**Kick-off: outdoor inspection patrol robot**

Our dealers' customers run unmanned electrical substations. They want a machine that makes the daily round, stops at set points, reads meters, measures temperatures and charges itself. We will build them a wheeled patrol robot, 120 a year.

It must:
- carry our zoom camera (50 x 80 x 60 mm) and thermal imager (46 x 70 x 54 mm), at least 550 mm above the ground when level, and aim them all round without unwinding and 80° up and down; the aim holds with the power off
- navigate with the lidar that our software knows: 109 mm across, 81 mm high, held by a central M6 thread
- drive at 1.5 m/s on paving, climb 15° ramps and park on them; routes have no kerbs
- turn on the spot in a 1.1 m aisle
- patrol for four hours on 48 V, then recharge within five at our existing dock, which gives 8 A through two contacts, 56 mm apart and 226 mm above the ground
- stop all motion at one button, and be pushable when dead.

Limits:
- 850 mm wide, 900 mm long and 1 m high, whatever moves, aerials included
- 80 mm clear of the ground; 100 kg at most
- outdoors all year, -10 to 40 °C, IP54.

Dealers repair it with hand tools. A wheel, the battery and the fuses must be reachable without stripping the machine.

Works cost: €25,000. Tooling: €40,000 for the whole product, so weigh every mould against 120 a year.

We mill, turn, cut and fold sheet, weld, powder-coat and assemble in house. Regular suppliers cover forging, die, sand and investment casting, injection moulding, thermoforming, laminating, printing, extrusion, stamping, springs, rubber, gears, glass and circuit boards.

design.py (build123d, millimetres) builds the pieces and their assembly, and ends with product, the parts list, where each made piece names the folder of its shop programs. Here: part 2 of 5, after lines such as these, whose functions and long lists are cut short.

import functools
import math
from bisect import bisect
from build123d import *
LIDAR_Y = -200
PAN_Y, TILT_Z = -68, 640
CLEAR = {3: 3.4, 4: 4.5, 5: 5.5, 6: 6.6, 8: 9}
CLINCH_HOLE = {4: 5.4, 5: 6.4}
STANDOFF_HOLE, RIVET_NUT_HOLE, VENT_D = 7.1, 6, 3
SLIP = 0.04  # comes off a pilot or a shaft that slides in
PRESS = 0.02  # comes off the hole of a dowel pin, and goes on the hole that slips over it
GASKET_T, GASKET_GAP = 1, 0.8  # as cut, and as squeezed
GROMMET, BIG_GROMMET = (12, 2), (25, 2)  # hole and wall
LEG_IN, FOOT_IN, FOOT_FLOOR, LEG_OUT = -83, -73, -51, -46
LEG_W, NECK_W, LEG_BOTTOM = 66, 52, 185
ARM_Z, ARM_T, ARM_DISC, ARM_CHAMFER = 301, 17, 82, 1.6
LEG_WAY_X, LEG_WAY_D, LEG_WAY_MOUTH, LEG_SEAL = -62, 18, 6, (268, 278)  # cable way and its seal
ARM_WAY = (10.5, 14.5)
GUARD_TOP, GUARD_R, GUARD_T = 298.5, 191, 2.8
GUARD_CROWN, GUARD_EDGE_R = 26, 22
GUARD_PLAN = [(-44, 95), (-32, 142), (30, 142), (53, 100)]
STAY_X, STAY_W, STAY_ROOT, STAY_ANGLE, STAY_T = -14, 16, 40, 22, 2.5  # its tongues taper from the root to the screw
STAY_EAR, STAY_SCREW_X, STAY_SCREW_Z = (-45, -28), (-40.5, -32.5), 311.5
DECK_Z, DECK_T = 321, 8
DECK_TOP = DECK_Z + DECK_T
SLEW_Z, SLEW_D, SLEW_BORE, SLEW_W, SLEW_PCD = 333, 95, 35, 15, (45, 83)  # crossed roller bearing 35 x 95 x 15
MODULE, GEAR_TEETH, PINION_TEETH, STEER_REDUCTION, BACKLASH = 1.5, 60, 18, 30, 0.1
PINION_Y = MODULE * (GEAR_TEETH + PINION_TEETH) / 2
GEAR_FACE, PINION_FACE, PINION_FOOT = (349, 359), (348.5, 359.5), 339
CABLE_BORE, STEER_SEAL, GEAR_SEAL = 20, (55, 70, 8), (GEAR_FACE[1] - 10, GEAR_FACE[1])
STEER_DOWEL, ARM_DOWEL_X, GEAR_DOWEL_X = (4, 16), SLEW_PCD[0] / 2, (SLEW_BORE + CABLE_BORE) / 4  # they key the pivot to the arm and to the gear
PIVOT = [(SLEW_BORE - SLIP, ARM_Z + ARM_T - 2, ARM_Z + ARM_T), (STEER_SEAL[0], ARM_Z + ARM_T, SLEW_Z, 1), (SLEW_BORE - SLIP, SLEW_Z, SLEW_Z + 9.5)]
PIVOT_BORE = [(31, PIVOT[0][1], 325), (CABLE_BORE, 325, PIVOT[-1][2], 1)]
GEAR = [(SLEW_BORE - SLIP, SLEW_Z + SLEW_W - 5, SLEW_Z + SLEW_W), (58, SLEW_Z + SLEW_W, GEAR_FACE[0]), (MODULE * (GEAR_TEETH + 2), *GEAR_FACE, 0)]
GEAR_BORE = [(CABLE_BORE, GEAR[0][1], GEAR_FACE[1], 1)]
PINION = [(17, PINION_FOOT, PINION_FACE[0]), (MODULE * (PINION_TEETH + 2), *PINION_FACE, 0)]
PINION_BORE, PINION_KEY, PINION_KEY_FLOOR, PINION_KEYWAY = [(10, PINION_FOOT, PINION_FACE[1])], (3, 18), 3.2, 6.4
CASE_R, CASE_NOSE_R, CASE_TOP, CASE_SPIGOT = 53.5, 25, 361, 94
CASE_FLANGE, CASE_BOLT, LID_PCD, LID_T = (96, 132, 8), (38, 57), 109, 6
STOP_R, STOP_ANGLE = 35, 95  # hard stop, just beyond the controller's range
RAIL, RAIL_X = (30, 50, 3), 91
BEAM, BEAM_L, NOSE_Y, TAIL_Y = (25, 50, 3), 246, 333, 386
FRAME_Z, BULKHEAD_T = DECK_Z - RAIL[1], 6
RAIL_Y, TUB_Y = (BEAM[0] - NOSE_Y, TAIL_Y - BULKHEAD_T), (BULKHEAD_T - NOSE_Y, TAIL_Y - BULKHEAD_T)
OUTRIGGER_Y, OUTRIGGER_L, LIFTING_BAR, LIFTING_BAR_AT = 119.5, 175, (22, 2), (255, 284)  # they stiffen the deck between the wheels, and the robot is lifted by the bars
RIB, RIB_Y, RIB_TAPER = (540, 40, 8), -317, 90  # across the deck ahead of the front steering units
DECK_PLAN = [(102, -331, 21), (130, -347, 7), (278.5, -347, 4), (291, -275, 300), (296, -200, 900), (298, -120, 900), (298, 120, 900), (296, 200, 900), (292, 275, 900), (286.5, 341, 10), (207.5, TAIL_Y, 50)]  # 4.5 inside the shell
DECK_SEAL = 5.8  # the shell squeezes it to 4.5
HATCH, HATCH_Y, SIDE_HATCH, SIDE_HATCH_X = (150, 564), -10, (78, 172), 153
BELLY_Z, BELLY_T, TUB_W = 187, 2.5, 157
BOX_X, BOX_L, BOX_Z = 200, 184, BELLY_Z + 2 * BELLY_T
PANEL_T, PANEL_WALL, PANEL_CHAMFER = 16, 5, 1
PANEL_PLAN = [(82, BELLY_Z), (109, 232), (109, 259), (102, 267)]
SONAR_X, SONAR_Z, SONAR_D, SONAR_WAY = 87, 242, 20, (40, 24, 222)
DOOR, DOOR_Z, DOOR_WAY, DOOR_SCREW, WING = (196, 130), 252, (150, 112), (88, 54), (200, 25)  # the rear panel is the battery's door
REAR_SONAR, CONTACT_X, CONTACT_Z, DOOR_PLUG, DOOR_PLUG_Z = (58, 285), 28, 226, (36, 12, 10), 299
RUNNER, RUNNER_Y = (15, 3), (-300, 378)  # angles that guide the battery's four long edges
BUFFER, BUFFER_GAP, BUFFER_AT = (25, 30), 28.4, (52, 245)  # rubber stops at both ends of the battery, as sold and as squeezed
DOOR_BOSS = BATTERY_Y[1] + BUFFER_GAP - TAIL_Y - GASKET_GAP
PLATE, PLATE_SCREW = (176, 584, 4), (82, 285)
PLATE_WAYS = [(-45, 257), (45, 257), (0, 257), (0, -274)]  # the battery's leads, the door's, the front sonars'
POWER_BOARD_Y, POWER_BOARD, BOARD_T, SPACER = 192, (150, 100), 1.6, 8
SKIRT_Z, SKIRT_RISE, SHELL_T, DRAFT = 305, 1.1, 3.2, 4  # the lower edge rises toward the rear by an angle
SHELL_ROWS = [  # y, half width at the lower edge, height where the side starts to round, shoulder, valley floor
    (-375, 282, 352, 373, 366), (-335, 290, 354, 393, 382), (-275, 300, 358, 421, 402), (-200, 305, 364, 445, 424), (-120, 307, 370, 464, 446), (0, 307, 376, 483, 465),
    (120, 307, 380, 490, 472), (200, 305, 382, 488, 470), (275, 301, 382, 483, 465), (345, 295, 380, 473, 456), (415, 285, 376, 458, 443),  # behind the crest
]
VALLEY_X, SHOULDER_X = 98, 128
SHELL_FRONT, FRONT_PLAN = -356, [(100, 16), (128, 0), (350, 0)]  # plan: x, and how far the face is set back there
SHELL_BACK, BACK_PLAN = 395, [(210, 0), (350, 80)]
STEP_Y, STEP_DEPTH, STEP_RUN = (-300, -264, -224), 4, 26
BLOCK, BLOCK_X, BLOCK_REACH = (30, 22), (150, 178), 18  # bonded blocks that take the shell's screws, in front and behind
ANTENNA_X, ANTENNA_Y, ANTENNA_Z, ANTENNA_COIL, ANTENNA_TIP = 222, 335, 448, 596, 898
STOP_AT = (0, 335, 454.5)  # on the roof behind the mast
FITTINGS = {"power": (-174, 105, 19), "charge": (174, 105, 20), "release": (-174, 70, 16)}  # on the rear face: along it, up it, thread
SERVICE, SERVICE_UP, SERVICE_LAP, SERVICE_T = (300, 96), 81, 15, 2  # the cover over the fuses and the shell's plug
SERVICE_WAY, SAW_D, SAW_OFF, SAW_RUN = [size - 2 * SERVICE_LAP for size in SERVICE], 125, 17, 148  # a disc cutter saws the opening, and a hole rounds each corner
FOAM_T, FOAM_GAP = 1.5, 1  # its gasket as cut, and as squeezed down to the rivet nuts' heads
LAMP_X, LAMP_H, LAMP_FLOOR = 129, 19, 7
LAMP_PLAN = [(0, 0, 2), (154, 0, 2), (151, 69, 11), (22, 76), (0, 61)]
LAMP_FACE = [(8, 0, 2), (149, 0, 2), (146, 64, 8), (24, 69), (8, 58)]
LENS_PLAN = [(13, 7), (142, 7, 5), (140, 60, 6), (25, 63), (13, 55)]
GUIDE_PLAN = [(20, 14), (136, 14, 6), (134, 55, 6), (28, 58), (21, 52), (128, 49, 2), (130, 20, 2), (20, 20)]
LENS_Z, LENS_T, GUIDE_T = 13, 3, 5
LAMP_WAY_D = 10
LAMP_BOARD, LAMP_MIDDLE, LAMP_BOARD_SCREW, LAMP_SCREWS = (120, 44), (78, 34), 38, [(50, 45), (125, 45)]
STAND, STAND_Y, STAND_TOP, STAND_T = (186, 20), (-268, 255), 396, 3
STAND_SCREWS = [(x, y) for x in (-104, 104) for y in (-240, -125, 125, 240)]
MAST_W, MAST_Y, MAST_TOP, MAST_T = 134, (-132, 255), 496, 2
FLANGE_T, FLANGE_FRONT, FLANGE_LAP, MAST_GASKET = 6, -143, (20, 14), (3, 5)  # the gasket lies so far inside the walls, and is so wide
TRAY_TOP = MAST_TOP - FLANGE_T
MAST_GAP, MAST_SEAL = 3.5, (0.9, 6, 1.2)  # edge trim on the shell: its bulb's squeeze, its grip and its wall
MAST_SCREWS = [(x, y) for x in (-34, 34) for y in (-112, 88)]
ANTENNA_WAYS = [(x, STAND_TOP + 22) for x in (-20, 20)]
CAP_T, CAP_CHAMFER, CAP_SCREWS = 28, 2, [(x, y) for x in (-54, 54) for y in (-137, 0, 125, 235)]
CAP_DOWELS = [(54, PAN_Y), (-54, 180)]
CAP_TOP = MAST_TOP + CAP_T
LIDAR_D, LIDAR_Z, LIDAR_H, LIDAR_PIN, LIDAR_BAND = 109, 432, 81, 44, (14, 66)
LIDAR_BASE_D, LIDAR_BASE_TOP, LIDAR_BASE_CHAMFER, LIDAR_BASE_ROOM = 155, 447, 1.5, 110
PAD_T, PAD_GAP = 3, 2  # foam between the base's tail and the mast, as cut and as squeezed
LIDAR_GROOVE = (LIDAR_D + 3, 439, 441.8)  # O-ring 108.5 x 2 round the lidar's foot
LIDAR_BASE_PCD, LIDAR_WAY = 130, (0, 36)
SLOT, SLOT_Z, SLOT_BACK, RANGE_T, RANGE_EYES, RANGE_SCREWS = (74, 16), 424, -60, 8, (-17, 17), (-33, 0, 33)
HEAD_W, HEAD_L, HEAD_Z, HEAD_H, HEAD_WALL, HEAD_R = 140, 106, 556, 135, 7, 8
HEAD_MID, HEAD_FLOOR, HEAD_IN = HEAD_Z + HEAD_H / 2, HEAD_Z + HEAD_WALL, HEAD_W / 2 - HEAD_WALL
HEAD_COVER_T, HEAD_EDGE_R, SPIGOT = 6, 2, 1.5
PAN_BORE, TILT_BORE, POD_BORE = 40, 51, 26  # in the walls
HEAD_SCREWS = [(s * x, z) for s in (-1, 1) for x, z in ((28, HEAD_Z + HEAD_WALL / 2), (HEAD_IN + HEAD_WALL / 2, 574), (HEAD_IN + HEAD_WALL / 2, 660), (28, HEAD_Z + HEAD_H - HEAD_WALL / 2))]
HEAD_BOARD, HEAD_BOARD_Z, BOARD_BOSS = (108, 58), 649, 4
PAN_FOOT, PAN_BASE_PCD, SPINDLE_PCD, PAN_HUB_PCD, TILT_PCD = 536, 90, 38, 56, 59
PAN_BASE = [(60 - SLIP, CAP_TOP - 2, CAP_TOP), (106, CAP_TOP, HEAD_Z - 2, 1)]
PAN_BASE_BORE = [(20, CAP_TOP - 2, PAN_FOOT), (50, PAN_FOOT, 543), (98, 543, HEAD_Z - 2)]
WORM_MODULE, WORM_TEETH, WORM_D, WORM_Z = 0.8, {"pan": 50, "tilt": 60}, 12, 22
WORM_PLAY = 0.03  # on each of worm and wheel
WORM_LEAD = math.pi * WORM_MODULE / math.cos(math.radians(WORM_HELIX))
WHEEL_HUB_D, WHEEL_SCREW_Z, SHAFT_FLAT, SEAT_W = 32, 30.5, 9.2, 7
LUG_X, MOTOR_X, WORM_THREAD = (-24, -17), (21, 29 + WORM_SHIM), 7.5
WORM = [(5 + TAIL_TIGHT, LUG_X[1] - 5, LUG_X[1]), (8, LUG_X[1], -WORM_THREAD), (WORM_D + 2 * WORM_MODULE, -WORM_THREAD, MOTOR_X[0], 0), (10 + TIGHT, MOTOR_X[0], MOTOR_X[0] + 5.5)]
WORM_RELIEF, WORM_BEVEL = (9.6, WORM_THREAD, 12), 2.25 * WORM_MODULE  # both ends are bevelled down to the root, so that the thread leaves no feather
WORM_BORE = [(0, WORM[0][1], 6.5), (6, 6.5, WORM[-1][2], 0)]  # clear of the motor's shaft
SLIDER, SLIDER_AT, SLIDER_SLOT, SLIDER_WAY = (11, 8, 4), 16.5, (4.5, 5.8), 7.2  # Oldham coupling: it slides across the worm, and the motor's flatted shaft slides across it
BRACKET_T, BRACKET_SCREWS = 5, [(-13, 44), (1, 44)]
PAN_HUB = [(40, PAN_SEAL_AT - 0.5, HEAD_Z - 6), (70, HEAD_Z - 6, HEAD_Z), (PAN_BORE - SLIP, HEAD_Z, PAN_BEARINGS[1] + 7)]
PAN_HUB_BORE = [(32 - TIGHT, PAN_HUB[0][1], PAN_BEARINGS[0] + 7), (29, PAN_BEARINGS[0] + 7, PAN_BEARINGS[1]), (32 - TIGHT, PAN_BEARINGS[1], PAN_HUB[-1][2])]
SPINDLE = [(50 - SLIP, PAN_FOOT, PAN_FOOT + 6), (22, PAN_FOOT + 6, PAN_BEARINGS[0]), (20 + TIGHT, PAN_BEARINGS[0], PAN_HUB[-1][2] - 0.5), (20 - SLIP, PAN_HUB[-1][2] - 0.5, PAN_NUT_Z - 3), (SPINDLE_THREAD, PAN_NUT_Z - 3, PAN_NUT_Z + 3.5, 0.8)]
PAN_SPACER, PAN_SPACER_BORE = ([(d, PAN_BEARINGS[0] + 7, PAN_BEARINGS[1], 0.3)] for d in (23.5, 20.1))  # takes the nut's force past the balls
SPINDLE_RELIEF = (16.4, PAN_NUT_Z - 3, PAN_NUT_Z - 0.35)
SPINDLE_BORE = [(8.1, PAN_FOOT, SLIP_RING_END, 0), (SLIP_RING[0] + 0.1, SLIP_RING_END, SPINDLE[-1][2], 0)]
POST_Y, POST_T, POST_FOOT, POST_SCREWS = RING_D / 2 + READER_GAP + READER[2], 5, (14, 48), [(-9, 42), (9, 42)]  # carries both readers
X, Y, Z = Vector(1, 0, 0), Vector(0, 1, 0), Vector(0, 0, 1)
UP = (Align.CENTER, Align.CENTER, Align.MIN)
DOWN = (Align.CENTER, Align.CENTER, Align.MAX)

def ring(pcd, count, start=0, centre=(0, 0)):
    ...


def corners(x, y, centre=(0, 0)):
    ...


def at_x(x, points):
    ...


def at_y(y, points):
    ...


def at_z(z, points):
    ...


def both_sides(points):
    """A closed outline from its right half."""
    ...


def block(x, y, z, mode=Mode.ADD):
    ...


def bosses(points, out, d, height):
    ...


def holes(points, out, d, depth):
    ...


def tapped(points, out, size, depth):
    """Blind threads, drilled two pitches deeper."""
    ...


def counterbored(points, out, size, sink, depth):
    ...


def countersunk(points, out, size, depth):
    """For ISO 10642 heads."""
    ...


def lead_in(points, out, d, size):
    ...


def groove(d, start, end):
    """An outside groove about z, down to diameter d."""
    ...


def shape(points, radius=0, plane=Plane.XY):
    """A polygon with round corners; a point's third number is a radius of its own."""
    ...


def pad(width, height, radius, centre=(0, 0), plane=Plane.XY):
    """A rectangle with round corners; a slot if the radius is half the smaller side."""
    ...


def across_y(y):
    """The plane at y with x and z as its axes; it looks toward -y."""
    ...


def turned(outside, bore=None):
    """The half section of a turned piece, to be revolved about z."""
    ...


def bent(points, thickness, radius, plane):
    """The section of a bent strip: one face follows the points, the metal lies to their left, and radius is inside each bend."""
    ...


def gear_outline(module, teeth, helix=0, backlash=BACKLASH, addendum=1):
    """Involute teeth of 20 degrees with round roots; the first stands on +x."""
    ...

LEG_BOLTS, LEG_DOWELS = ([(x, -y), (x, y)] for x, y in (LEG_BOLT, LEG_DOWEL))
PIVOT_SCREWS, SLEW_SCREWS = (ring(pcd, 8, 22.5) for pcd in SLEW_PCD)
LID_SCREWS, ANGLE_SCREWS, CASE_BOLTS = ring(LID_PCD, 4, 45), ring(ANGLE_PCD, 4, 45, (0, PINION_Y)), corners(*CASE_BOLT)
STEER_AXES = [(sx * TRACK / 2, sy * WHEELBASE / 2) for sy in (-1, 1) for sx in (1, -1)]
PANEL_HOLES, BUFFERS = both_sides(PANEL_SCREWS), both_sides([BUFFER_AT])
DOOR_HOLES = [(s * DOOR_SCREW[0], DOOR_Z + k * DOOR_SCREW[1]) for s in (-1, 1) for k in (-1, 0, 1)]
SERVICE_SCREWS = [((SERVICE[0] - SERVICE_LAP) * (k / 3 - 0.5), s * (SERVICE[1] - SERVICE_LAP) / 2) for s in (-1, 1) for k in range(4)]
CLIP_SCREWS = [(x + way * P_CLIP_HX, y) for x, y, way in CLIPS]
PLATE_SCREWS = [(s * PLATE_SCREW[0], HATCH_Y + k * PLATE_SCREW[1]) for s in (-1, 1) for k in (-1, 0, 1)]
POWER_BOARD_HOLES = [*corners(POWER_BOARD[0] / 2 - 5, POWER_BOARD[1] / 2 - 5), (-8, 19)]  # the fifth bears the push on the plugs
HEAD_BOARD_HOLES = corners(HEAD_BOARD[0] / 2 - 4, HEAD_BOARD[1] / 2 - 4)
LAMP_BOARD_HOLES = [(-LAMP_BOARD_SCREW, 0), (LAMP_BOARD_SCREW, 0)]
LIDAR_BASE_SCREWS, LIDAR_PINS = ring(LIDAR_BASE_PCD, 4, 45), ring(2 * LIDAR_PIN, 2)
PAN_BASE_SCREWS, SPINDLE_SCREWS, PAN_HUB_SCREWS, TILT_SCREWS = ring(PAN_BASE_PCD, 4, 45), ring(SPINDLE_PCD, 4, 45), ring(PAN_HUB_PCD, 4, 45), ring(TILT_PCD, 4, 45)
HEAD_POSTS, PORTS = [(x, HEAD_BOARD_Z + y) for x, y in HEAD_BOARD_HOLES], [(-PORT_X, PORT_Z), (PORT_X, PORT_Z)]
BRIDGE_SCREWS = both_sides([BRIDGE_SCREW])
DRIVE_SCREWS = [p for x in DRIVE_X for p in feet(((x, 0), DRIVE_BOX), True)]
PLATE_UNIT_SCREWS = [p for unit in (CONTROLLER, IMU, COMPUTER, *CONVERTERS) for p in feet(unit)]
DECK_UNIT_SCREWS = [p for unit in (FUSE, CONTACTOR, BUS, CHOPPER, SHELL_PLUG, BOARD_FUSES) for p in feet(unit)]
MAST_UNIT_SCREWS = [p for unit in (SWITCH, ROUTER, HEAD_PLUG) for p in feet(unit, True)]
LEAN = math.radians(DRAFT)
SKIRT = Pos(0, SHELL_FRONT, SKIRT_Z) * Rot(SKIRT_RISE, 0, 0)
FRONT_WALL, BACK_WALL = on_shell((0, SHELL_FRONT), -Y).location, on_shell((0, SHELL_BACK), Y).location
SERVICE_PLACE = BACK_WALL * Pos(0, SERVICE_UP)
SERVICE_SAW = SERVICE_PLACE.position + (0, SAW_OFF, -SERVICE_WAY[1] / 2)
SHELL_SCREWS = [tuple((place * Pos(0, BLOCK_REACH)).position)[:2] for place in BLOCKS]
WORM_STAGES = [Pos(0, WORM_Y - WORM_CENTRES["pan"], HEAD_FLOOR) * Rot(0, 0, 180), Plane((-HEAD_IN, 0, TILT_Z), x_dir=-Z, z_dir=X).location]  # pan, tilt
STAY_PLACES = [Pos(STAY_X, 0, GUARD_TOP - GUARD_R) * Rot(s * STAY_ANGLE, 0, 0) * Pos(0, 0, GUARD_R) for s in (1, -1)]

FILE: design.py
def make_steering_arm():
    top = ARM_Z + ARM_T
    with BuildPart() as arm:
        with BuildSketch(Plane.XY.offset(ARM_Z)) as plan:
            Circle(ARM_DISC / 2)
            Rectangle(-LEG_IN, LEG_W, align=(Align.MAX, Align.CENTER))
            fillet([v for v in plan.vertices() if LEG_IN + 1 < v.X < 0], 7)
        extrude(amount=ARM_T)
        chamfer(arm.edges().group_by(Axis.Z)[0], ARM_CHAMFER)
        holes([(0, 0, top)], Z, SLEW_BORE, ARM_T)
        lead_in([(0, 0, top)], Z, SLEW_BORE, 0.6)
        holes([(ARM_DOWEL_X, 0, top)], Z, STEER_DOWEL[0] + PRESS, ARM_T)
        counterbored(at_z(ARM_Z, PIVOT_SCREWS), -Z, 4, 4.5, ARM_T)
        counterbored(at_z(top, LEG_BOLTS), Z, 8, 8.5, ARM_T)
        holes(at_z(top, LEG_DOWELS), Z, 5 + PRESS, ARM_T)
        extrude(pad(ARM_WAY[0] - LEG_WAY_X + 4, ARM_WAY[0], ARM_WAY[0] / 2, (LEG_WAY_X / 2 - 2, 0), Plane.XY.offset(ARM_Z)), ARM_WAY[1], mode=Mode.SUBTRACT)
        for s in (-1, 1):
            tapped([(x, s * LEG_W / 2, STAY_SCREW_Z) for x in STAY_SCREW_X], Y * s, 3, 7)
    return arm.part


def guard_body(inset):
    """The arch that the mudguard is formed to, less inset."""
    r, edge, (inner, *_, outer) = GUARD_R - inset, GUARD_EDGE_R - inset, (x for x, _ in GUARD_PLAN)
    knee = GUARD_CROWN + edge * math.tan(math.pi / 8)
    with BuildPart() as arch:
        with BuildSketch(Plane.XZ.shift_origin((0, 0, GUARD_TOP - GUARD_R))) as section:
            Polygon((inner - 10, 0), (outer + 10, 0), (outer + 10, r - (outer + 10 - knee)), (knee, r), (inner - 10, r), align=None)
            fillet(section.vertices().sort_by_distance((knee, r))[0], edge)
        revolve(axis=Axis((0, 0, GUARD_TOP - GUARD_R), X))
    return arch.part


def guard_plan():
    return shape([*[(x, -y) for x, y in GUARD_PLAN], *GUARD_PLAN[::-1]], 10, Plane.XY.offset(LEG_BOTTOM))


def make_mudguard():
    with BuildPart() as guard:
        add(guard_body(0))
        add(guard_body(GUARD_T), mode=Mode.SUBTRACT)
        extrude(guard_plan(), ARM_Z, mode=Mode.INTERSECT)
        with Locations(*STAY_PLACES):
            Cylinder(CLEAR[4] / 2, 4 * GUARD_T, mode=Mode.SUBTRACT)
    return guard.part


def make_guard_stay():
    """Closes the arm's cable way from below; its two tongues carry the mudguard."""
    turn = math.radians(STAY_ANGLE)
    knee = Vector(GUARD_R * math.tan(turn / 2), GUARD_TOP)
    toe = knee + Vector(math.cos(turn), -math.sin(turn)) * (knee.X + 14)
    tongue = both_sides([tuple(p)[:2] for p in (knee, toe, toe + Vector(math.sin(turn), math.cos(turn)) * 14)])
    half, ear_top, edge = LEG_W / 2 + STAY_T, STAY_SCREW_Z + 6, STAY_X - STAY_W / 2
    with BuildPart() as stay:
        extrude(bent([*tongue[3:], *tongue[:3]], STAY_T, STAY_T, Plane.YZ.offset(edge)), STAY_ROOT)
        for place, s in zip(STAY_PLACES, (-1, 1)):
            taper = [(STAY_ROOT - STAY_W / 2, -30 * s), (STAY_W / 2, 6 * s), (STAY_W / 2, 30 * s), (STAY_ROOT, 30 * s), (STAY_ROOT, -30 * s)]
            extrude(shape(taper, plane=Plane(place)), 20, both=True, mode=Mode.SUBTRACT)
        extrude(bent([(-half, ear_top), (-half, GUARD_TOP), (half, GUARD_TOP), (half, ear_top)], STAY_T, STAY_T, Plane.YZ.offset(STAY_EAR[0])), STAY_EAR[1] - STAY_EAR[0])
        block((STAY_EAR[1], edge), (-LEG_W / 2 + 5, LEG_W / 2 - 5), (GUARD_TOP, GUARD_TOP + STAY_T))
        holes([(x, half, STAY_SCREW_Z) for x in STAY_SCREW_X], Y, CLEAR[3], 2 * half)
        with Locations(*STAY_PLACES):
            Cylinder(CLEAR[4] / 2, 4 * STAY_T, mode=Mode.SUBTRACT)
    return stay.part


# ================================================================ steering unit
def make_pivot():
    with BuildPart() as pivot:
        revolve(turned(PIVOT, PIVOT_BORE), Axis.Z)
        holes(at_z(SLEW_Z, PIVOT_SCREWS), Z, CLEAR[4], SLEW_Z - ARM_Z - ARM_T)
        holes([(ARM_DOWEL_X, 0, ARM_Z + ARM_T)], -Z, STEER_DOWEL[0] - PRESS, STEER_DOWEL[1] / 2 + 1)
        holes([(GEAR_DOWEL_X, 0, PIVOT[-1][2])], Z, STEER_DOWEL[0] - PRESS, STEER_DOWEL[1] / 2 + 1)
    return pivot.part


def make_steering_gear():
    with BuildPart() as gear:
        revolve(turned(GEAR, GEAR_BORE), Axis.Z)
        extrude(Pos(0, 0, SLEW_Z) * gear_outline(MODULE, GEAR_TEETH), CASE_TOP - SLEW_Z, dir=Z, mode=Mode.INTERSECT)
        counterbored(at_z(GEAR_FACE[1], PIVOT_SCREWS), Z, 4, 4.5, GEAR_FACE[1] - SLEW_Z - SLEW_W)
        holes([(0, -STOP_R, GEAR_FACE[1])], Z, 6 - PRESS, GEAR_FACE[1] - GEAR_FACE[0])
        holes(at_z(GEAR_FACE[1], ring(2 * GEAR_DOWEL_X, 2)), Z, STEER_DOWEL[0] + PRESS, GEAR_FACE[1] - GEAR[0][1])  # one for each hand
    return gear.part


def make_steering_pinion():
    with BuildPart() as pinion:
        revolve(turned(PINION, PINION_BORE), Axis.Z)
        extrude(Pos(0, 0, SLEW_Z) * gear_outline(MODULE, PINION_TEETH), CASE_TOP - SLEW_Z, dir=Z, mode=Mode.INTERSECT)
        block((0, PINION_KEYWAY), (-PINION_KEY[0] / 2, PINION_KEY[0] / 2), PINION_BORE[0][1:], Mode.SUBTRACT)  # DIN 6885 keyway
    return pinion.part


def case_plan(z):
    with BuildSketch(Plane.XY.offset(z)) as plan:
        Circle(CASE_R)
        with Locations((0, PINION_Y)):
            Circle(CASE_NOSE_R)
        with Locations(*LID_SCREWS):
            Circle(5.5)
        fillet([v for v in plan.vertices() if abs(math.hypot(v.X, v.Y) - CASE_R) < 0.01 and abs(v.Y) > 1], 7)
    return plan.sketch


def make_gear_case():
    with BuildPart() as case:
        extrude(case_plan(DECK_TOP), CASE_TOP - DECK_TOP)
        extrude(pad(*CASE_FLANGE[:2], 9, plane=Plane.XY.offset(DECK_TOP)), CASE_FLANGE[2])
        fillet([e for e in case.edges().filter_by(Axis.Z) if abs((e @ 0.5).Y - CASE_FLANGE[1] / 2) < 0.01 and abs((e @ 0.5).X) < CASE_NOSE_R + 1], 6.5)
        bosses([(0, 0, DECK_Z)], Z, CASE_SPIGOT - 0.2, DECK_T)
        holes([(0, 0, CASE_TOP)], Z, SLEW_D + 2, CASE_TOP - SLEW_Z - 9)
        holes([(0, 0, CASE_TOP)], Z, SLEW_D, CASE_TOP - SLEW_Z)
        lead_in([(0, 0, SLEW_Z + 9)], Z, SLEW_D, 0.6)
        holes([(0, 0, SLEW_Z)], Z, 73, 1)  # clear of the rollers
        holes([(0, 0, SLEW_Z)], Z, STEER_SEAL[1], SLEW_Z - DECK_Z)
        lead_in([(0, 0, DECK_Z)], -Z, STEER_SEAL[1], 0.8)
        holes([(0, PINION_Y, CASE_TOP)], Z, 36, CASE_TOP - SLEW_Z - 9)
        holes([(0, PINION_Y, CASE_TOP)], Z, PINION[0][0] + 2, CASE_TOP - PINION_FOOT + 4.5)
        holes(at_z(SLEW_Z, SLEW_SCREWS), Z, 4, SLEW_Z - DECK_Z)
        tapped(at_z(CASE_TOP, LID_SCREWS), Z, 4, 9.5)
        holes(at_z(DECK_TOP + CASE_FLANGE[2], CASE_BOLTS), Z, CLEAR[6], CASE_FLANGE[2])
    return case.part


def make_gear_lid():
    top = CASE_TOP + LID_T
    with BuildPart() as lid:
        extrude(case_plan(CASE_TOP), LID_T)
        with BuildSketch(Plane.XY.offset(CASE_TOP - 1)):  # pilot
            Circle((SLEW_D + 2 - SLIP) / 2)
            with Locations((0, PINION_Y)):
                Circle(CASE_NOSE_R, mode=Mode.SUBTRACT)
        extrude(amount=1)
        with BuildSketch(Plane.XY.offset(CASE_TOP - 1)):  # the stop pin runs here
            SlotArc(CenterArc((0, 0), STOP_R, -90 - STOP_ANGLE, 2 * STOP_ANGLE, mode=Mode.PRIVATE), 8)
        extrude(amount=4.5, mode=Mode.SUBTRACT)
        holes([(0, PINION_Y, top)], Z, 26, 2.5)
        holes([(0, PINION_Y, top)], Z, 14, LID_T)
        countersunk(at_z(CASE_TOP, ANGLE_SCREWS), -Z, 4, LID_T)
        holes(at_z(top, LID_SCREWS), Z, CLEAR[4], LID_T)
        holes([(0, 0, CASE_TOP - 1)], -Z, BIG_GROMMET[0] + 7, LID_T + 1 - BIG_GROMMET[1])
        holes([(0, 0, top)], Z, *BIG_GROMMET)
    return lid.part


# ================================================================ frame and belly
def deck_plan():
    return shape([*DECK_PLAN, *((-x, y, radius) for x, y, radius in DECK_PLAN[::-1])], plane=Plane.XY.offset(DECK_Z))


def make_deck():
    with BuildPart() as deck:
        extrude(deck_plan(), DECK_T)
        for size, radius, centre in ((HATCH, 10, (0, HATCH_Y)), *((SIDE_HATCH, 8, (s * SIDE_HATCH_X, 0)) for s in (-1, 1))):
            extrude(pad(*size, radius, centre, Plane.XY.offset(DECK_Z)), DECK_T, mode=Mode.SUBTRACT)
        holes(at_z(DECK_TOP, STEER_AXES), Z, CASE_SPIGOT, DECK_T)
        holes(at_z(DECK_TOP, [p for axis in STEER_AXES for p in corners(*CASE_BOLT, axis)]), Z, 6, DECK_T)
        holes(at_z(DECK_TOP, PLATE_SCREWS + STAND_SCREWS + CLIP_SCREWS), Z, 5, DECK_T)
        holes(at_z(DECK_TOP, DECK_UNIT_SCREWS), Z, 4, DECK_T)
        holes(at_z(DECK_TOP, SHELL_SCREWS), Z, CLEAR[6], DECK_T)
    return deck.part


def make_deck_seal():
    """A hollow D profile on the deck's edge; the shell's draft slides over its round back. Drawn solid."""
    with BuildPart() as seal:
        extrude(offset(deck_plan(), DECK_SEAL, mode=Mode.PRIVATE), DECK_T)
        fillet(seal.edges().filter_by(Plane.XY), 3)
        extrude(deck_plan(), DECK_T, mode=Mode.SUBTRACT)
    return seal.part


def make_deck_rib():
    """x and y of this flat piece are the robot's x and z."""
    length, height, thickness = RIB
    with BuildPart() as rib:
        extrude(shape(both_sides([(length / 2, 0), (length / 2, 12), (length / 2 - RIB_TAPER, height)])), thickness)
    return rib.part


def box_tube(size, length):
    with BuildPart() as tube:
        Box(size[0], length, size[1], align=UP)
        with Locations((0, 0, size[2])):
            Box(size[0] - 2 * size[2], length, size[1] - 2 * size[2], align=UP, mode=Mode.SUBTRACT)
    return tube.part


def make_rail():
    with BuildPart() as rail:
        add(box_tube(RAIL, RAIL_Y[1] - RAIL_Y[0]))
        holes([(-RAIL[0] / 2, 0, RAIL[1] - 12)], -X, VENT_D, RAIL[2])  # vents it into the hull
    return rail.part


def make_beam():
    return box_tube(BEAM, BEAM_L)


def make_outrigger():
    return box_tube(BEAM, OUTRIGGER_L)


def make_lifting_bar():
    (d, wall), half = LIFTING_BAR, OUTRIGGER_Y - BEAM[0] / 2
    with BuildPart() as bar:
        bosses([(0, -half, 0)], Y, d, 2 * half)
        holes([(0, half, 0)], Y, d - 2 * wall, 2 * half)
        holes([(0, half - 15, -d / 2)], -Z, VENT_D, d / 2)
    return bar.part


def trough(half, floor, top):
    return [(-half, top), (-half, floor), (half, floor), (half, top)]


def make_belly_tub():
    with BuildPart() as tub:
        extrude(bent(trough(TUB_W / 2, BELLY_Z, FRAME_Z), BELLY_T, BELLY_T, across_y(TUB_Y[1])), TUB_Y[1] - TUB_Y[0])
    return tub.part


def make_battery_runner():
    leg, wall = RUNNER
    with BuildPart() as runner:
        extrude(shape([(0, 0), (leg, 0), (leg, wall), (wall, wall), (wall, leg), (0, leg)], plane=Plane.XZ), (RUNNER_Y[1] - RUNNER_Y[0]) / 2, both=True)
    return runner.part


def make_side_box():
    with BuildPart() as box:
        extrude(bent(trough(BOX_L / 2, BOX_Z, DECK_Z), BELLY_T, BELLY_T, Plane.YZ.offset(TUB_W / 2)), BOX_X - BELLY_T - TUB_W / 2)
        block((TUB_W / 2, RAIL_X + RAIL[0] / 2), (-BOX_L / 2, BOX_L / 2), (FRAME_Z, DECK_Z), Mode.SUBTRACT)
        holes(at_z(BOX_Z + BELLY_T, DRIVE_SCREWS), Z, STANDOFF_HOLE, BELLY_T)
    return box.part


def make_box_wall():
    """Closes a side box on its outer side; x and y of this flat piece are the robot's y and z."""
    half = BOX_L / 2
    with BuildPart() as wall:
        extrude(shape([(-half, BOX_Z, 2 * BELLY_T), (half, BOX_Z, 2 * BELLY_T), (half, DECK_Z), (-half, DECK_Z)]), BELLY_T)
    return wall.part


def make_bulkhead():
    """x and y of this flat piece are the robot's x and z."""
    with BuildPart() as bulkhead:
        extrude(shape(both_sides([*PANEL_PLAN[:-1], (PANEL_PLAN[-1][0] - 3, FRAME_Z)]), 5), BULKHEAD_T)
        extrude(pad(*SONAR_WAY[:2], 8, (0, SONAR_WAY[2])), BULKHEAD_T, mode=Mode.SUBTRACT)
        holes(at_z(BULKHEAD_T, PANEL_HOLES), Z, 4, BULKHEAD_T)
        holes(at_z(BULKHEAD_T, BUFFERS), Z, 6, BULKHEAD_T)
    return bulkhead.part


def door_way():
    return pad(*DOOR_WAY, 4.5, (0, DOOR_Z))


def make_rear_bulkhead():
    """Frames the battery's door; its wings stiffen the deck behind the rear wheels."""
    rail = RAIL_X + RAIL[0] / 2 + 3
    with BuildPart() as bulkhead:
        extrude(shape(both_sides([(DOOR[0] / 2, BELLY_Z), (DOOR[0] / 2, FRAME_Z - 15), (rail, FRAME_Z - 3), (WING[0], DECK_Z - WING[1]), (WING[0], DECK_Z)]), 3), BULKHEAD_T)
        extrude(door_way(), BULKHEAD_T, mode=Mode.SUBTRACT)
        holes(at_z(BULKHEAD_T, DOOR_HOLES), Z, 4, BULKHEAD_T)
    return bulkhead.part


def panel_room():
    with BuildSketch() as room:
        add(shape(both_sides(PANEL_PLAN), 8))
        offset(amount=-5)
        for x, y in PANEL_HOLES:
            add(pad(14, 34, 7, (x, y + math.copysign(10, y - SONAR_WAY[2]))), mode=Mode.SUBTRACT)
        offset(amount=-4.5)
        offset(amount=4.5)
    return room.sketch


def make_front_panel():
    with BuildPart() as panel:
        extrude(shape(both_sides(PANEL_PLAN), 8), PANEL_T)
        chamfer(panel.edges().group_by(Axis.Z)[-1], PANEL_CHAMFER)
        extrude(panel_room(), PANEL_T - PANEL_WALL, mode=Mode.SUBTRACT)
        counterbored(at_z(PANEL_T, PANEL_HOLES), Z, 4, 5.5, PANEL_T)
        holes([(x, SONAR_Z, PANEL_T) for x in (-SONAR_X, SONAR_X)], Z, SONAR_D, PANEL_T)
    return panel.part


def make_rear_panel():
    """The battery's door. It stands proud of the shell, as the rear bumper."""
    floor = PANEL_T - PANEL_WALL
    with BuildPart() as panel:
        extrude(pad(*DOOR, 8, (0, DOOR_Z)), PANEL_T)
        chamfer(panel.edges().group_by(Axis.Z)[-1], PANEL_CHAMFER)
        extrude(door_way(), floor, mode=Mode.SUBTRACT)
        bosses(at_z(floor, BUFFERS), -Z, BUFFER[0], floor - DOOR_BOSS)
        tapped(at_z(DOOR_BOSS, BUFFERS), -Z, 6, 8)
        counterbored(at_z(PANEL_T, DOOR_HOLES), Z, 4, 5.5, PANEL_T)
        holes(at_z(PANEL_T, both_sides([REAR_SONAR])), Z, SONAR_D, PANEL_T)
        holes(at_z(PANEL_T, both_sides([(CONTACT_X, CONTACT_Z)])), Z, 20.2, PANEL_T)
    return panel.part


def make_panel_gasket():
    with BuildPart() as gasket:
        extrude(shape(both_sides(PANEL_PLAN), 8), GASKET_T)
        extrude(panel_room(), GASKET_T, mode=Mode.SUBTRACT)
        holes(at_z(GASKET_T, PANEL_HOLES), Z, CLEAR[4], GASKET_T)
    return gasket.part

def make_door_gasket():
    with BuildPart() as gasket:
        extrude(pad(*DOOR, 8, (0, DOOR_Z)), GASKET_T)
        extrude(door_way(), GASKET_T, mode=Mode.SUBTRACT)
        holes(at_z(GASKET_T, DOOR_HOLES), Z, CLEAR[4], GASKET_T)
    return gasket.part


def make_electronics_plate():
    with BuildPart() as plate:
        extrude(pad(*PLATE[:2], 4, (0, HATCH_Y)), PLATE[2])
        holes(at_z(PLATE[2], PLATE_SCREWS), Z, CLEAR[5], PLATE[2])
        holes(at_z(PLATE[2], PLATE_UNIT_SCREWS), Z, 4, PLATE[2])
        holes([(x, POWER_BOARD_Y + y, PLATE[2]) for x, y in POWER_BOARD_HOLES], Z, 3, PLATE[2])
        holes(at_z(PLATE[2], PLATE_WAYS), Z, BIG_GROMMET[0], PLATE[2])
    return plate.part


def board(size, screws):
    with BuildPart() as bare:
        extrude(pad(*size, 3), BOARD_T)
        holes(at_z(BOARD_T, screws), Z, 3.2, BOARD_T)
    return bare.part


def make_power_board():
    return board(POWER_BOARD, POWER_BOARD_HOLES)


def make_head_board():
    return board(HEAD_BOARD, HEAD_BOARD_HOLES)


def make_lamp_board():
    return board(LAMP_BOARD, LAMP_BOARD_HOLES)


# ================================================================ shell and lamps
def shell_row(y):
    """The row at y, on curves that pass through the given rows and never overshoot them."""
    ys, *columns = zip(*SHELL_ROWS)
    k = min(max(bisect(ys, y) - 1, 0), len(ys) - 2)
    h = ys[k + 1] - ys[k]
    t, row = (y - ys[k]) / h, []
    for c in columns:
        rates = [(b - a) / (v - u) for a, b, u, v in zip(c, c[1:], ys, ys[1:])]
        slopes = [rates[0], *(2 * p * q / (p + q) if p * q > 0 else 0 for p, q in zip(rates, rates[1:])), rates[-1]]
        row.append((1 + 2 * t) * (1 - t) ** 2 * c[k] + t * (1 - t) ** 2 * h * slopes[k] + t * t * (3 - 2 * t) * c[k + 1] + t * t * (t - 1) * h * slopes[k + 1])
    return row


def shell_curves(y):
    """Control points of the right half at y: the valley's wall, the shoulder, the side."""
    width, side, top, floor = shell_row(y)
    lean, at = math.tan(LEAN), lambda x, z: Vector(x, y, z)
    knee = at(width - lean * (side - SKIRT_Z), side)
    return [[at(VALLEY_X - 6, floor), at(VALLEY_X + 6, floor), at(SHOULDER_X - 6, top + 0.4), at(SHOULDER_X + 6, top)],
            [at(SHOULDER_X + 6, top), at(width - 50, top - (width - 56 - SHOULDER_X) / 30), knee + Vector(-lean, 0, 1) * (top - side) * 0.8, knee],
            [knee, at(width + lean * 15, SKIRT_Z - 15)]]


def bezier(points, t):
    while len(points) > 1:
        points = [a + (b - a) * t for a, b in zip(points, points[1:])]
    return points[0]


def shell_section(y, inset):
    """The outline at y of the surface that lies inset under the shell's skin."""
    steps, curves = [k / 8 for k in range(9)], []
    for here, ahead in zip(shell_curves(y), shell_curves(y + 0.1)):
        ways = [bezier([b - a for a, b in zip(here, here[1:])], t) * (len(here) - 1) for t in steps]
        outs = [Vector(-w.Z, 0, w.X).normalized() for w in ways]
        points = [bezier(here, t) - out * inset * math.hypot(1, (bezier(ahead, t) - bezier(here, t)).dot(out) / 0.1) for t, out in zip(steps, outs)]
        curves.append((points, [ways[0], ways[-1]]))
    start, knee, end = curves[0][0][0], curves[1][0][-1], Vector(curves[2][0][-1].X, y, SKIRT_Z - 15)
    half = [*(Edge.make_spline(points, ways, parameters=steps, scale=False) for points, ways in curves[:2]), Edge.make_line(knee, end)]
    return Wire([Edge.make_line((-start.X, y, start.Z), start), *half, Edge.make_line(end, (-end.X, y, end.Z)), *(e.mirror(Plane.YZ) for e in half[::-1])])


def shell_end(y, way, plan, radius, inset):
    """What is cut off the front (way -1) or the back: facets that lean in by the draft."""
    plane = Plane((0, y, SKIRT_Z), x_dir=(-way, 0, 0), z_dir=(0, -way * math.sin(LEAN), math.cos(LEAN)))
    with BuildSketch(plane.offset(-40)) as waste:
        Polygon(*[(-x, back) for x, back in plan[::-1]], *plan, (plan[-1][0], -150), (-plan[-1][0], -150), align=None)
        fillet([v for v in waste.vertices() if abs(v.X) < plan[-1][0] - 1], radius)
        if inset:
            offset(amount=inset, kind=Kind.INTERSECTION)
    return extrude(waste.sketch, 260, dir=plane.z_dir, mode=Mode.PRIVATE)


def shell_step(y, inset):
    """One of the terraces across the right shoulder."""
    foot, toe = shell_row(y)[2] - STEP_DEPTH, shell_row(y - STEP_RUN)[2]
    with BuildSketch(Plane((SHOULDER_X, y, foot), x_dir=Y, z_dir=(1, 0, -0.05))) as wedge:
        Polygon((-2 * STEP_RUN, 2 * (toe - foot)), (0, 0), (24, 30), (-2 * STEP_RUN, 30), align=None)
        if inset:
            offset(amount=inset, kind=Kind.INTERSECTION)
    return extrude(Pos(-28, 0, 1.4) * wedge.sketch, 220, dir=(1, 0, -0.05), mode=Mode.PRIVATE)


@functools.cache
def shell_body(inset):
    first, last = SHELL_ROWS[0][0], SHELL_ROWS[-1][0]
    body = Solid.make_loft([shell_section(first + (last - first) * k / 20, inset) for k in range(21)])
    for y, way, plan, radius, edge in ((SHELL_FRONT, -1, FRONT_PLAN, 14, 7), (SHELL_BACK, 1, BACK_PLAN, 60, 16)):
        skin, waste = Shell(body.faces()), shell_end(y, way, plan, radius, inset)
        body = (body - waste).solid()
        body = body.fillet(edge - inset, [e for e in body.edges() if (e @ 0.5).Z > SKIRT_Z and waste.distance_to(e @ 0.5) < 1e-3 and skin.distance_to(e @ 0.5) < 1e-3])
    wider = inset * math.tan(math.pi / 8)
    seat = lambda r, x, y, z: Solid.make_cone(r + wider, r + wider + 40, 40, Plane((x, y, z - inset)))  # flat, for an antenna or the stop button
    for cut in (*(shell_step(y, inset) for y in STEP_Y), seat(15, ANTENNA_X, ANTENNA_Y, ANTENNA_Z)):
        body = body.cut(cut, cut.mirror(Plane.YZ)).solid()
    return body.cut(seat(18, *STOP_AT)).solid()


def mast_opening(gap=MAST_GAP):
    """The plan of the lidar's base and the mast, with a gap all round."""
    with BuildSketch(Plane.XY.offset(STAND_TOP - 20)) as opening:
        add(lidar_base_plan(MAST_Y[1]).moved(Pos(0, LIDAR_Y)))
        offset(amount=gap)
    return opening.sketch


def shell_holes():
    """Place and diameter of each hole that is drilled through the shell."""
    lamps = [(FRONT_WALL * Pos(s * (LAMP_X + x), y), d) for s in (-1, 1) for (x, y), d in (*((p, CLEAR[3]) for p in LAMP_SCREWS), (LAMP_MIDDLE, LAMP_WAY_D))]
    fittings = [(Pos(STOP_AT), 22.5), *((BACK_WALL * Pos(x, up), d + 0.5) for x, up, d in FITTINGS.values()), *((SERVICE_PLACE * Pos(p), RIVET_NUT_HOLE) for p in SERVICE_SCREWS)]
    corners = [(SERVICE_PLACE * Pos(s * (SERVICE_WAY[0] / 2 - 2), t * (SERVICE_WAY[1] / 2 - 1)), 6) for s in (-1, 1) for t in (-1, 1)]
    return [*lamps, *fittings, *corners, *((Pos(s * ANTENNA_X, ANTENNA_Y, ANTENNA_Z), 12.2) for s in (-1, 1))]


def make_shell():
    with BuildPart() as shell:
        add(shell_body(0))
        with Locations(SKIRT):
            Box(800, 1800, 50, align=DOWN, mode=Mode.SUBTRACT)
        add(shell_body(SHELL_T), mode=Mode.SUBTRACT)
        extrude(mast_opening(), CAP_TOP, mode=Mode.SUBTRACT)
        with BuildSketch(Plane(SERVICE_SAW)):
            SlotCenterToCenter(SAW_RUN, SAW_D)
        extrude(amount=SERVICE_WAY[1], mode=Mode.SUBTRACT)
        add([place * Solid.make_cylinder(d / 2, 4 * SHELL_T, Plane.XY.offset(-2 * SHELL_T)) for place, d in shell_holes()], mode=Mode.SUBTRACT)
    return shell.part


def make_service_cover():
    with BuildPart() as cover:
        extrude(pad(*SERVICE, 8), SERVICE_T)
        holes(at_z(SERVICE_T, SERVICE_SCREWS), Z, CLEAR[4], SERVICE_T)
    return cover.part


def make_service_gasket():
    with BuildPart() as gasket:
        extrude(pad(*SERVICE, 8), FOAM_T)
        extrude(pad(*SERVICE_WAY, 4), FOAM_T, mode=Mode.SUBTRACT)
        holes(at_z(FOAM_T, SERVICE_SCREWS), Z, 9, FOAM_T)
    return gasket.part


def make_shell_block():
    (width, height), depth = BLOCK, BLOCK_REACH + 7
    with BuildPart() as piece:
        extrude(shape([(0, 0), (depth, 0), (depth, 14), (12, height), (height * math.tan(LEAN), height)], plane=Plane.YZ), width / 2, both=True)
        holes([(0, BLOCK_REACH, 0)], -Z, 6, 11)  # heat-set insert M5
    return piece.part


def lamp_housing(side):
    with BuildPart() as housing:
        extrude(shape(LAMP_PLAN, 5), LAMP_H - 8)
        loft([shape(LAMP_PLAN, 5, Plane.XY.offset(LAMP_H - 8)), shape(LAMP_FACE, 4, Plane.XY.offset(LAMP_H))], ruled=True)
        extrude(shape(LENS_PLAN, 3, Plane.XY.offset(LENS_Z)), LAMP_H, mode=Mode.SUBTRACT)
        extrude(pad(LAMP_BOARD[0] + 1, LAMP_BOARD[1] + 1, 3, LAMP_MIDDLE, Plane.XY.offset(LAMP_FLOOR)), LAMP_H, mode=Mode.SUBTRACT)
        extrude(shape(GUIDE_PLAN[:5], 1, Plane.XY.offset(LENS_Z - 2)), 2, mode=Mode.SUBTRACT)
        holes([(LAMP_MIDDLE[0] + x, LAMP_MIDDLE[1], LAMP_FLOOR) for x, _ in LAMP_BOARD_HOLES] + at_z(LAMP_FLOOR, LAMP_SCREWS), Z, 2.3, LAMP_FLOOR)
        holes([(*LAMP_MIDDLE, LAMP_FLOOR)], Z, LAMP_WAY_D, LAMP_FLOOR)
        if side < 0:
            mirror(about=Plane.YZ, mode=Mode.REPLACE)
    return housing.part


def make_right_lamp_housing():
    return lamp_housing(1)


def make_left_lamp_housing():
    return lamp_housing(-1)


def make_lamp_gasket():
    with BuildPart() as gasket:
        with BuildSketch():
            add(shape(LAMP_PLAN, 5))
            offset(amount=-0.5)
        extrude(amount=GASKET_T)
        holes(at_z(GASKET_T, LAMP_SCREWS), Z, CLEAR[3], GASKET_T)
        holes([(*LAMP_MIDDLE, GASKET_T)], Z, LAMP_WAY_D, GASKET_T)
    return gasket.part


def make_lamp_lens():
    with BuildPart() as lens:
        with BuildSketch():
            add(shape(LENS_PLAN, 3))
            offset(amount=-0.2)
            add(shape(GUIDE_PLAN, 1), mode=Mode.SUBTRACT)
        extrude(amount=LENS_T)
    return lens.part


def make_light_guide():
    with BuildPart() as guide:
        with BuildSketch():
            add(shape(GUIDE_PLAN, 1))
            offset(amount=-0.05)
        extrude(amount=GUIDE_T)
    return guide.part


# ================================================================ mast
def make_mast_stand():
    half, (front, back) = STAND[0] / 2, STAND_Y
    line = both_sides([(half - STAND_T, STAND_TOP - STAND_T), (half - STAND_T, DECK_TOP), (half + STAND[1], DECK_TOP)])
    with BuildPart() as stand:
        extrude(bent([*line[3:], *line[:3]], STAND_T, STAND_T, across_y(back)), back - front)
        for y in (-185, -62, 62, 185):  # windows for the cables
            extrude(pad(96, 30, 10, (y, (DECK_TOP + STAND_TOP) / 2), Plane.YZ), half + 1, both=True, mode=Mode.SUBTRACT)
        holes(at_z(DECK_TOP + STAND_T, STAND_SCREWS), Z, CLEAR[5], STAND_T)
        holes(at_z(STAND_TOP, MAST_SCREWS), Z, CLINCH_HOLE[5], STAND_T)
        holes(at_z(STAND_TOP, MAST_UNIT_SCREWS), Z, CLINCH_HOLE[4], STAND_T)
        holes([(x, LIDAR_Y + y, STAND_TOP) for x, y in LIDAR_BASE_SCREWS], Z, CLEAR[5], STAND_T)
        holes([(0, LIDAR_Y, STAND_TOP)], Z, 100, STAND_T)
        holes([(0, PAN_Y, STAND_TOP)], Z, 50, STAND_T)
    return stand.part


def make_mast_tray():
    half, (front, back), bend = MAST_W / 2, MAST_Y, 2 * MAST_T
    with BuildPart() as tray:  # the corner seams are welded shut before coating
        extrude(bent(trough(half, STAND_TOP, TRAY_TOP), MAST_T, MAST_T, across_y(back - bend)), back - front - 2 * bend)
        extrude(bent([(front, TRAY_TOP), (front, STAND_TOP), (back, STAND_TOP), (back, TRAY_TOP)], MAST_T, MAST_T, Plane.YZ), half - bend, both=True)
        for y, way in ((front, 1), (back, -1)):  # the walls meet at the corners
            block((-half, half), (y, y + way * MAST_T), (STAND_TOP + 2 * bend, TRAY_TOP))
            for s in (-1, 1):
                block((s * half, s * (half - MAST_T)), (y + way * (MAST_T + 0.4), y + way * bend), (STAND_TOP + 2 * bend, TRAY_TOP))
        holes(at_z(STAND_TOP + MAST_T, MAST_SCREWS), Z, CLEAR[5], MAST_T)
        holes(at_z(STAND_TOP + MAST_T, MAST_UNIT_SCREWS), Z, CLEAR[4], MAST_T)
        holes([(0, PAN_Y, STAND_TOP + MAST_T)], Z, 50, MAST_T)
        holes(at_y(back, ANTENNA_WAYS), Y, GROMMET[0], MAST_T)
    return tray.part


def mast_plan(inset_x, inset_y, radius, z=0):
    """The tray's outline, drawn in."""
    return pad(MAST_W - 2 * inset_x, MAST_Y[1] - MAST_Y[0] - 2 * inset_y, radius, (0, sum(MAST_Y) / 2), Plane.XY.offset(z))


def make_mast_flange():
    """The cap is doweled to it and screwed down metal to metal."""
    with BuildPart() as flange:
        extrude(pad(MAST_W, MAST_Y[1] - FLANGE_FRONT, 1, (0, (MAST_Y[1] + FLANGE_FRONT) / 2)), FLANGE_T)
        extrude(mast_plan(*FLANGE_LAP, 8), FLANGE_T, mode=Mode.SUBTRACT)
        holes(at_z(FLANGE_T, CAP_SCREWS), Z, 5, FLANGE_T)
        holes(at_z(FLANGE_T, CAP_DOWELS), Z, 5 - PRESS, FLANGE_T)
    return flange.part


def mast_gasket_plan(play, z=0):
    outer, inner = MAST_GASKET[0] - play, sum(MAST_GASKET) + play
    return mast_plan(outer, outer, 9 + play, z) - mast_plan(inner, inner, 4 - play, z)


def make_mast_cap():
    with BuildPart() as cap:
        with BuildSketch(Plane.XY.offset(MAST_TOP)) as plan:
            with Locations((0, LIDAR_Y)):
                Circle(MAST_W / 2)
                Rectangle(MAST_W, MAST_Y[1] - LIDAR_Y, align=(Align.CENTER, Align.MIN))
            fillet(plan.vertices().group_by(Axis.Y)[-1], 3)
        extrude(amount=CAP_T)
        chamfer(cap.edges().group_by(Axis.Z)[-1], CAP_CHAMFER)
        holes([(0, LIDAR_Y, MAST_TOP)], -Z, LIDAR_D + 3, LIDAR_Z + LIDAR_H + 3 - MAST_TOP)
        extrude(pad(90, 245, 10, (0, 120), Plane.XY.offset(MAST_TOP)), CAP_T - 4, mode=Mode.SUBTRACT)
        extrude(mast_gasket_plan(0.6, MAST_TOP), GASKET_GAP, mode=Mode.SUBTRACT)
        holes(at_z(MAST_TOP, CAP_DOWELS), -Z, 5 + PRESS, 12)
        holes([(0, PAN_Y, CAP_TOP)], Z, 60, CAP_T)
        lead_in([(0, PAN_Y, CAP_TOP)], Z, 60, 0.6)
        counterbored([(x, PAN_Y + y, MAST_TOP) for x, y in PAN_BASE_SCREWS], -Z, 6, 18, CAP_T)
        counterbored(at_z(CAP_TOP, CAP_SCREWS), Z, 5, 14, CAP_T)
    return cap.part


def make_mast_gasket():
    with BuildPart() as gasket:
        extrude(mast_gasket_plan(0), GASKET_T)
    return gasket.part


def valley_band(above, below):
    """The side view of a layer that follows the roof's valley."""
    with BuildSketch(Plane.YZ) as band:
        with BuildLine():
            upper, lower = (Spline([(y, shell_row(y)[3] + lift) for y in range(-300, 281, 20)]) for lift in (above, -below))
            for end in (0, 1):
                Line(upper @ end, lower @ end)
        make_face()
    return band.sketch


def make_mast_seal():
    """Edge trim on the shell's opening; the bulb on its back slides down the mast and presses on it. Drawn solid and square."""
    squeeze, grip, wall = MAST_SEAL
    with BuildPart() as channel:
        extrude(valley_band(0, SHELL_T), MAST_W, both=True)
        extrude(mast_opening(), CAP_TOP - STAND_TOP, mode=Mode.SUBTRACT)
    with BuildPart() as seal:
        extrude(mast_opening(MAST_GAP + grip), CAP_TOP - STAND_TOP)
        extrude(mast_opening(-squeeze), CAP_TOP - STAND_TOP, mode=Mode.SUBTRACT)
        extrude(valley_band(wall, SHELL_T + wall), MAST_W, both=True, mode=Mode.INTERSECT)
        add(channel.part, mode=Mode.SUBTRACT)
    return seal.part


def lidar_base_plan(end, z=0):
    """Round in front, and as wide as the mast from there back to the robot's y = end."""
    with BuildSketch(Plane.XY.offset(z)) as plan:
        Circle(LIDAR_BASE_D / 2)
        with Locations((0, end - LIDAR_Y)):
            Rectangle(MAST_W, end - LIDAR_Y, align=(Align.CENTER, Align.MAX))
            Rectangle(LIDAR_BASE_D, LIDAR_BASE_D, align=(Align.CENTER, Align.MIN), mode=Mode.SUBTRACT)
        fillet([v for v in plan.vertices() if 1 < v.Y < end - LIDAR_Y - 1], 15)
    return plan.sketch


def make_lidar_base():
    with BuildPart() as base:
        extrude(lidar_base_plan(MAST_Y[0] - PAD_GAP, STAND_TOP), LIDAR_BASE_TOP - STAND_TOP)
        chamfer(base.edges().group_by(Axis.Z)[-1], LIDAR_BASE_CHAMFER)
        holes([(0, 0, STAND_TOP)], -Z, LIDAR_BASE_ROOM, LIDAR_Z - 7 - STAND_TOP)
        holes([(0, 0, LIDAR_BASE_TOP)], Z, LIDAR_D + 0.4, LIDAR_BASE_TOP - LIDAR_Z)
        lead_in([(0, 0, LIDAR_BASE_TOP)], Z, LIDAR_D + 0.4, 0.5)
        rod(*LIDAR_GROOVE, mode=Mode.SUBTRACT)
        extrude(pad(*SLOT, 5, (0, SLOT_Z), across_y(SLOT_BACK)), 20, mode=Mode.SUBTRACT)
        holes([(RANGE_EYES[1], SLOT_BACK, SLOT_Z - 4)], -Y, 6, 12)
        tapped([(x, SLOT_BACK, SLOT_Z) for x in RANGE_SCREWS], -Y, 3, 5.5)
        tapped(at_z(STAND_TOP, LIDAR_BASE_SCREWS), -Z, 5, 11)
        holes(at_z(LIDAR_Z, LIDAR_PINS), Z, 4 - PRESS, 7)
        holes([(0, 0, LIDAR_Z)], Z, CLEAR[6], 7)
        holes([(*LIDAR_WAY, LIDAR_Z)], Z, 12, 7)
    return base.part


def make_mast_pad():
    """Shuts the slit between the lidar's base and the mast."""
    with BuildPart() as foam:
        Box(MAST_W, LIDAR_BASE_TOP - LIDAR_BASE_CHAMFER - STAND_TOP, PAD_T, align=(Align.CENTER, Align.MIN, Align.MIN))
    return foam.part


# ================================================================ head
def make_pan_base():
    with BuildPart() as base:
        revolve(turned(PAN_BASE, PAN_BASE_BORE), Axis.Z)
        tapped(at_z(CAP_TOP, PAN_BASE_SCREWS), -Z, 6, 12)
        holes([(0, PAN_BASE[1][0] / 2, PAN_BASE_BORE[2][1] + 2.5)], Y, 4, 5)  # drains the cup under the head
        counterbored(at_z(CAP_TOP - 2, SPINDLE_SCREWS), -Z, 4, 7.5, PAN_FOOT - CAP_TOP + 2)
    return base.part


def make_pan_spindle():
    with BuildPart() as spindle:
        revolve(turned(SPINDLE, SPINDLE_BORE), Axis.Z)
        groove(*SPINDLE_RELIEF)
        holes(at_z(PAN_FOOT, SPINDLE_SCREWS), -Z, 4, 6)
        block((-10, 10), (SHAFT_FLAT, 12), (HEAD_FLOOR + WHEEL_SCREW_Z - SEAT_W / 2, HEAD_FLOOR + WHEEL_SCREW_Z + SEAT_W / 2), Mode.SUBTRACT)
    return spindle.part


def make_pan_spacer():
    with BuildPart() as spacer:
        revolve(turned(PAN_SPACER, PAN_SPACER_BORE), Axis.Z)
    return spacer.part


def make_pan_hub():
    with BuildPart() as hub:
        revolve(turned(PAN_HUB, PAN_HUB_BORE), Axis.Z)
        holes(at_z(HEAD_Z, PAN_HUB_SCREWS), Z, CLEAR[4], 6)
    return hub.part


def head_ring(plane):
    """The housing's section."""
    with BuildSketch(plane) as section:
        add(pad(HEAD_W, HEAD_H, HEAD_R, (0, HEAD_MID)))
        add(pad(HEAD_W - 2 * HEAD_WALL, HEAD_H - 2 * HEAD_WALL, 3, (0, HEAD_MID)), mode=Mode.SUBTRACT)
    return section.sketch


def make_head_housing():
    with BuildPart() as housing:
        extrude(head_ring(Plane.XZ), HEAD_L / 2 - GASKET_GAP, both=True)
        for s in (-1, 1):
            tapped(at_y(s * (HEAD_L / 2 - GASKET_GAP), HEAD_SCREWS), Y * s, 3, 8)
            holes([(s * HEAD_W / 2, 0, TILT_Z)], X * s, TILT_BORE, HEAD_WALL)
            lead_in([(s * HEAD_W / 2, 0, TILT_Z)], X * s, TILT_BORE, 0.6)
            holes([(s * HEAD_W / 2, y, TILT_Z + z) for y, z in TILT_SCREWS], X * s, 3, HEAD_WALL)
        holes([(0, 0, HEAD_Z)], -Z, PAN_BORE, HEAD_WALL)
        lead_in([(0, 0, HEAD_Z)], -Z, PAN_BORE, 0.6)
        holes(at_z(HEAD_Z, PAN_HUB_SCREWS), -Z, 4, HEAD_WALL)
        for stage, screws in (*((stage, BRACKET_SCREWS) for stage in WORM_STAGES), (Pos(0, 0, HEAD_FLOOR), POST_SCREWS)):  # slots set the worms' mesh and the readers' gap
            for spot in screws:
                extrude(pad(CLEAR[4], CLEAR[4] + 1, CLEAR[4] / 2, spot, Plane(stage)), -HEAD_WALL, mode=Mode.SUBTRACT)
        holes(at_x(HEAD_W / 2, BRIDGE_SCREWS), X, CLEAR[4], HEAD_WALL)
    return housing.part


def make_head_gasket():
    with BuildPart() as gasket:
        extrude(head_ring(Plane.XY), GASKET_T)
        holes(at_z(GASKET_T, HEAD_SCREWS), Z, 3.2, GASKET_T)
    return gasket.part


def make_head_cover():
    """x and y of this flat piece are the robot's x and z."""
    wide, high, floor = HEAD_W - 2 * HEAD_WALL - 0.6, HEAD_H - 2 * HEAD_WALL - 0.6, HEAD_COVER_T - 3
    with BuildPart() as cover:
        extrude(pad(HEAD_W, HEAD_H, HEAD_R, (0, HEAD_MID)), HEAD_COVER_T)
        fillet(cover.edges().group_by(Axis.Z)[-1], HEAD_EDGE_R)
        extrude(pad(wide, high, 4, (0, HEAD_MID)), -SPIGOT)
        extrude(pad(wide - 6, high - 6, 7, (0, HEAD_MID), Plane.XY.offset(floor)), -floor - SPIGOT, mode=Mode.SUBTRACT)
        bosses(at_z(floor, HEAD_POSTS), -Z, 7, floor + BOARD_BOSS)
        tapped(at_z(-BOARD_BOSS, HEAD_POSTS), -Z, 3, 5.5)
        for x, y in HEAD_SCREWS:  # the heads lie in notches of the edge
            out = Vector(math.copysign(1, x), 0) if abs(x) > HEAD_IN else Vector(0, math.copysign(1, y - HEAD_MID))
            extrude(pad(6.5 + 8 * abs(out.X), 6.5 + 8 * abs(out.Y), 3.25, Vector(x, y) + out * 4, Plane.XY.offset(floor)), 4, mode=Mode.SUBTRACT)
        holes(at_z(HEAD_COVER_T, HEAD_SCREWS), Z, CLEAR[3], HEAD_COVER_T)
    return cover.part


# ================================================================ pan and tilt drives
def worm_gap(radius):
    """Width of the worm's groove at a radius."""
    return WORM_LEAD / 2 + WORM_PLAY + (2 * radius - WORM_D) * math.tan(math.radians(20))


def make_worm():
    root, crest = WORM_D / 2 - 1.25 * WORM_MODULE, WORM_D / 2 + WORM_MODULE + 0.2
    gap = shape([(root, -worm_gap(root) / 2), (crest, -worm_gap(crest) / 2), (crest, worm_gap(crest) / 2), (root, worm_gap(root) / 2)], plane=Plane.XZ)
    turn = Solid.sweep(gap.face(), Edge.make_helix(WORM_LEAD, WORM_LEAD, WORM_D / 2), is_frenet=True)
    with BuildPart() as worm:
        revolve(turned(WORM, WORM_BORE), Axis.Z)
        groove(*WORM_RELIEF)
        for s in (-1, 1):
            revolve(shape([(root, s * WORM_THREAD), (root + WORM_BEVEL, s * WORM_THREAD), (root + WORM_BEVEL, s * (WORM_THREAD - WORM_BEVEL))], plane=Plane.XZ), Axis.Z, mode=Mode.SUBTRACT)
        for k in range(-4, 4):
            add(Pos(0, 0, k * WORM_LEAD) * turn, mode=Mode.SUBTRACT)
        extrude(pad(SLIDER[1], SLIDER_WAY, 1.5, (0, SLIDER_AT), Plane.YZ), crest, both=True, mode=Mode.SUBTRACT)
    return worm.part


def make_worm_slider():
    length, width, thick = SLIDER
    with BuildPart() as slider:
        extrude(pad(length, width - SLIP, 1), thick / 2, both=True)
        extrude(pad(SLIDER_SLOT[0] + SLIP / 2, SLIDER_SLOT[1], 1.3, ((5 - SLIDER_SLOT[0]) / 2, 0)), thick / 2, both=True, mode=Mode.SUBTRACT)
    return slider.part
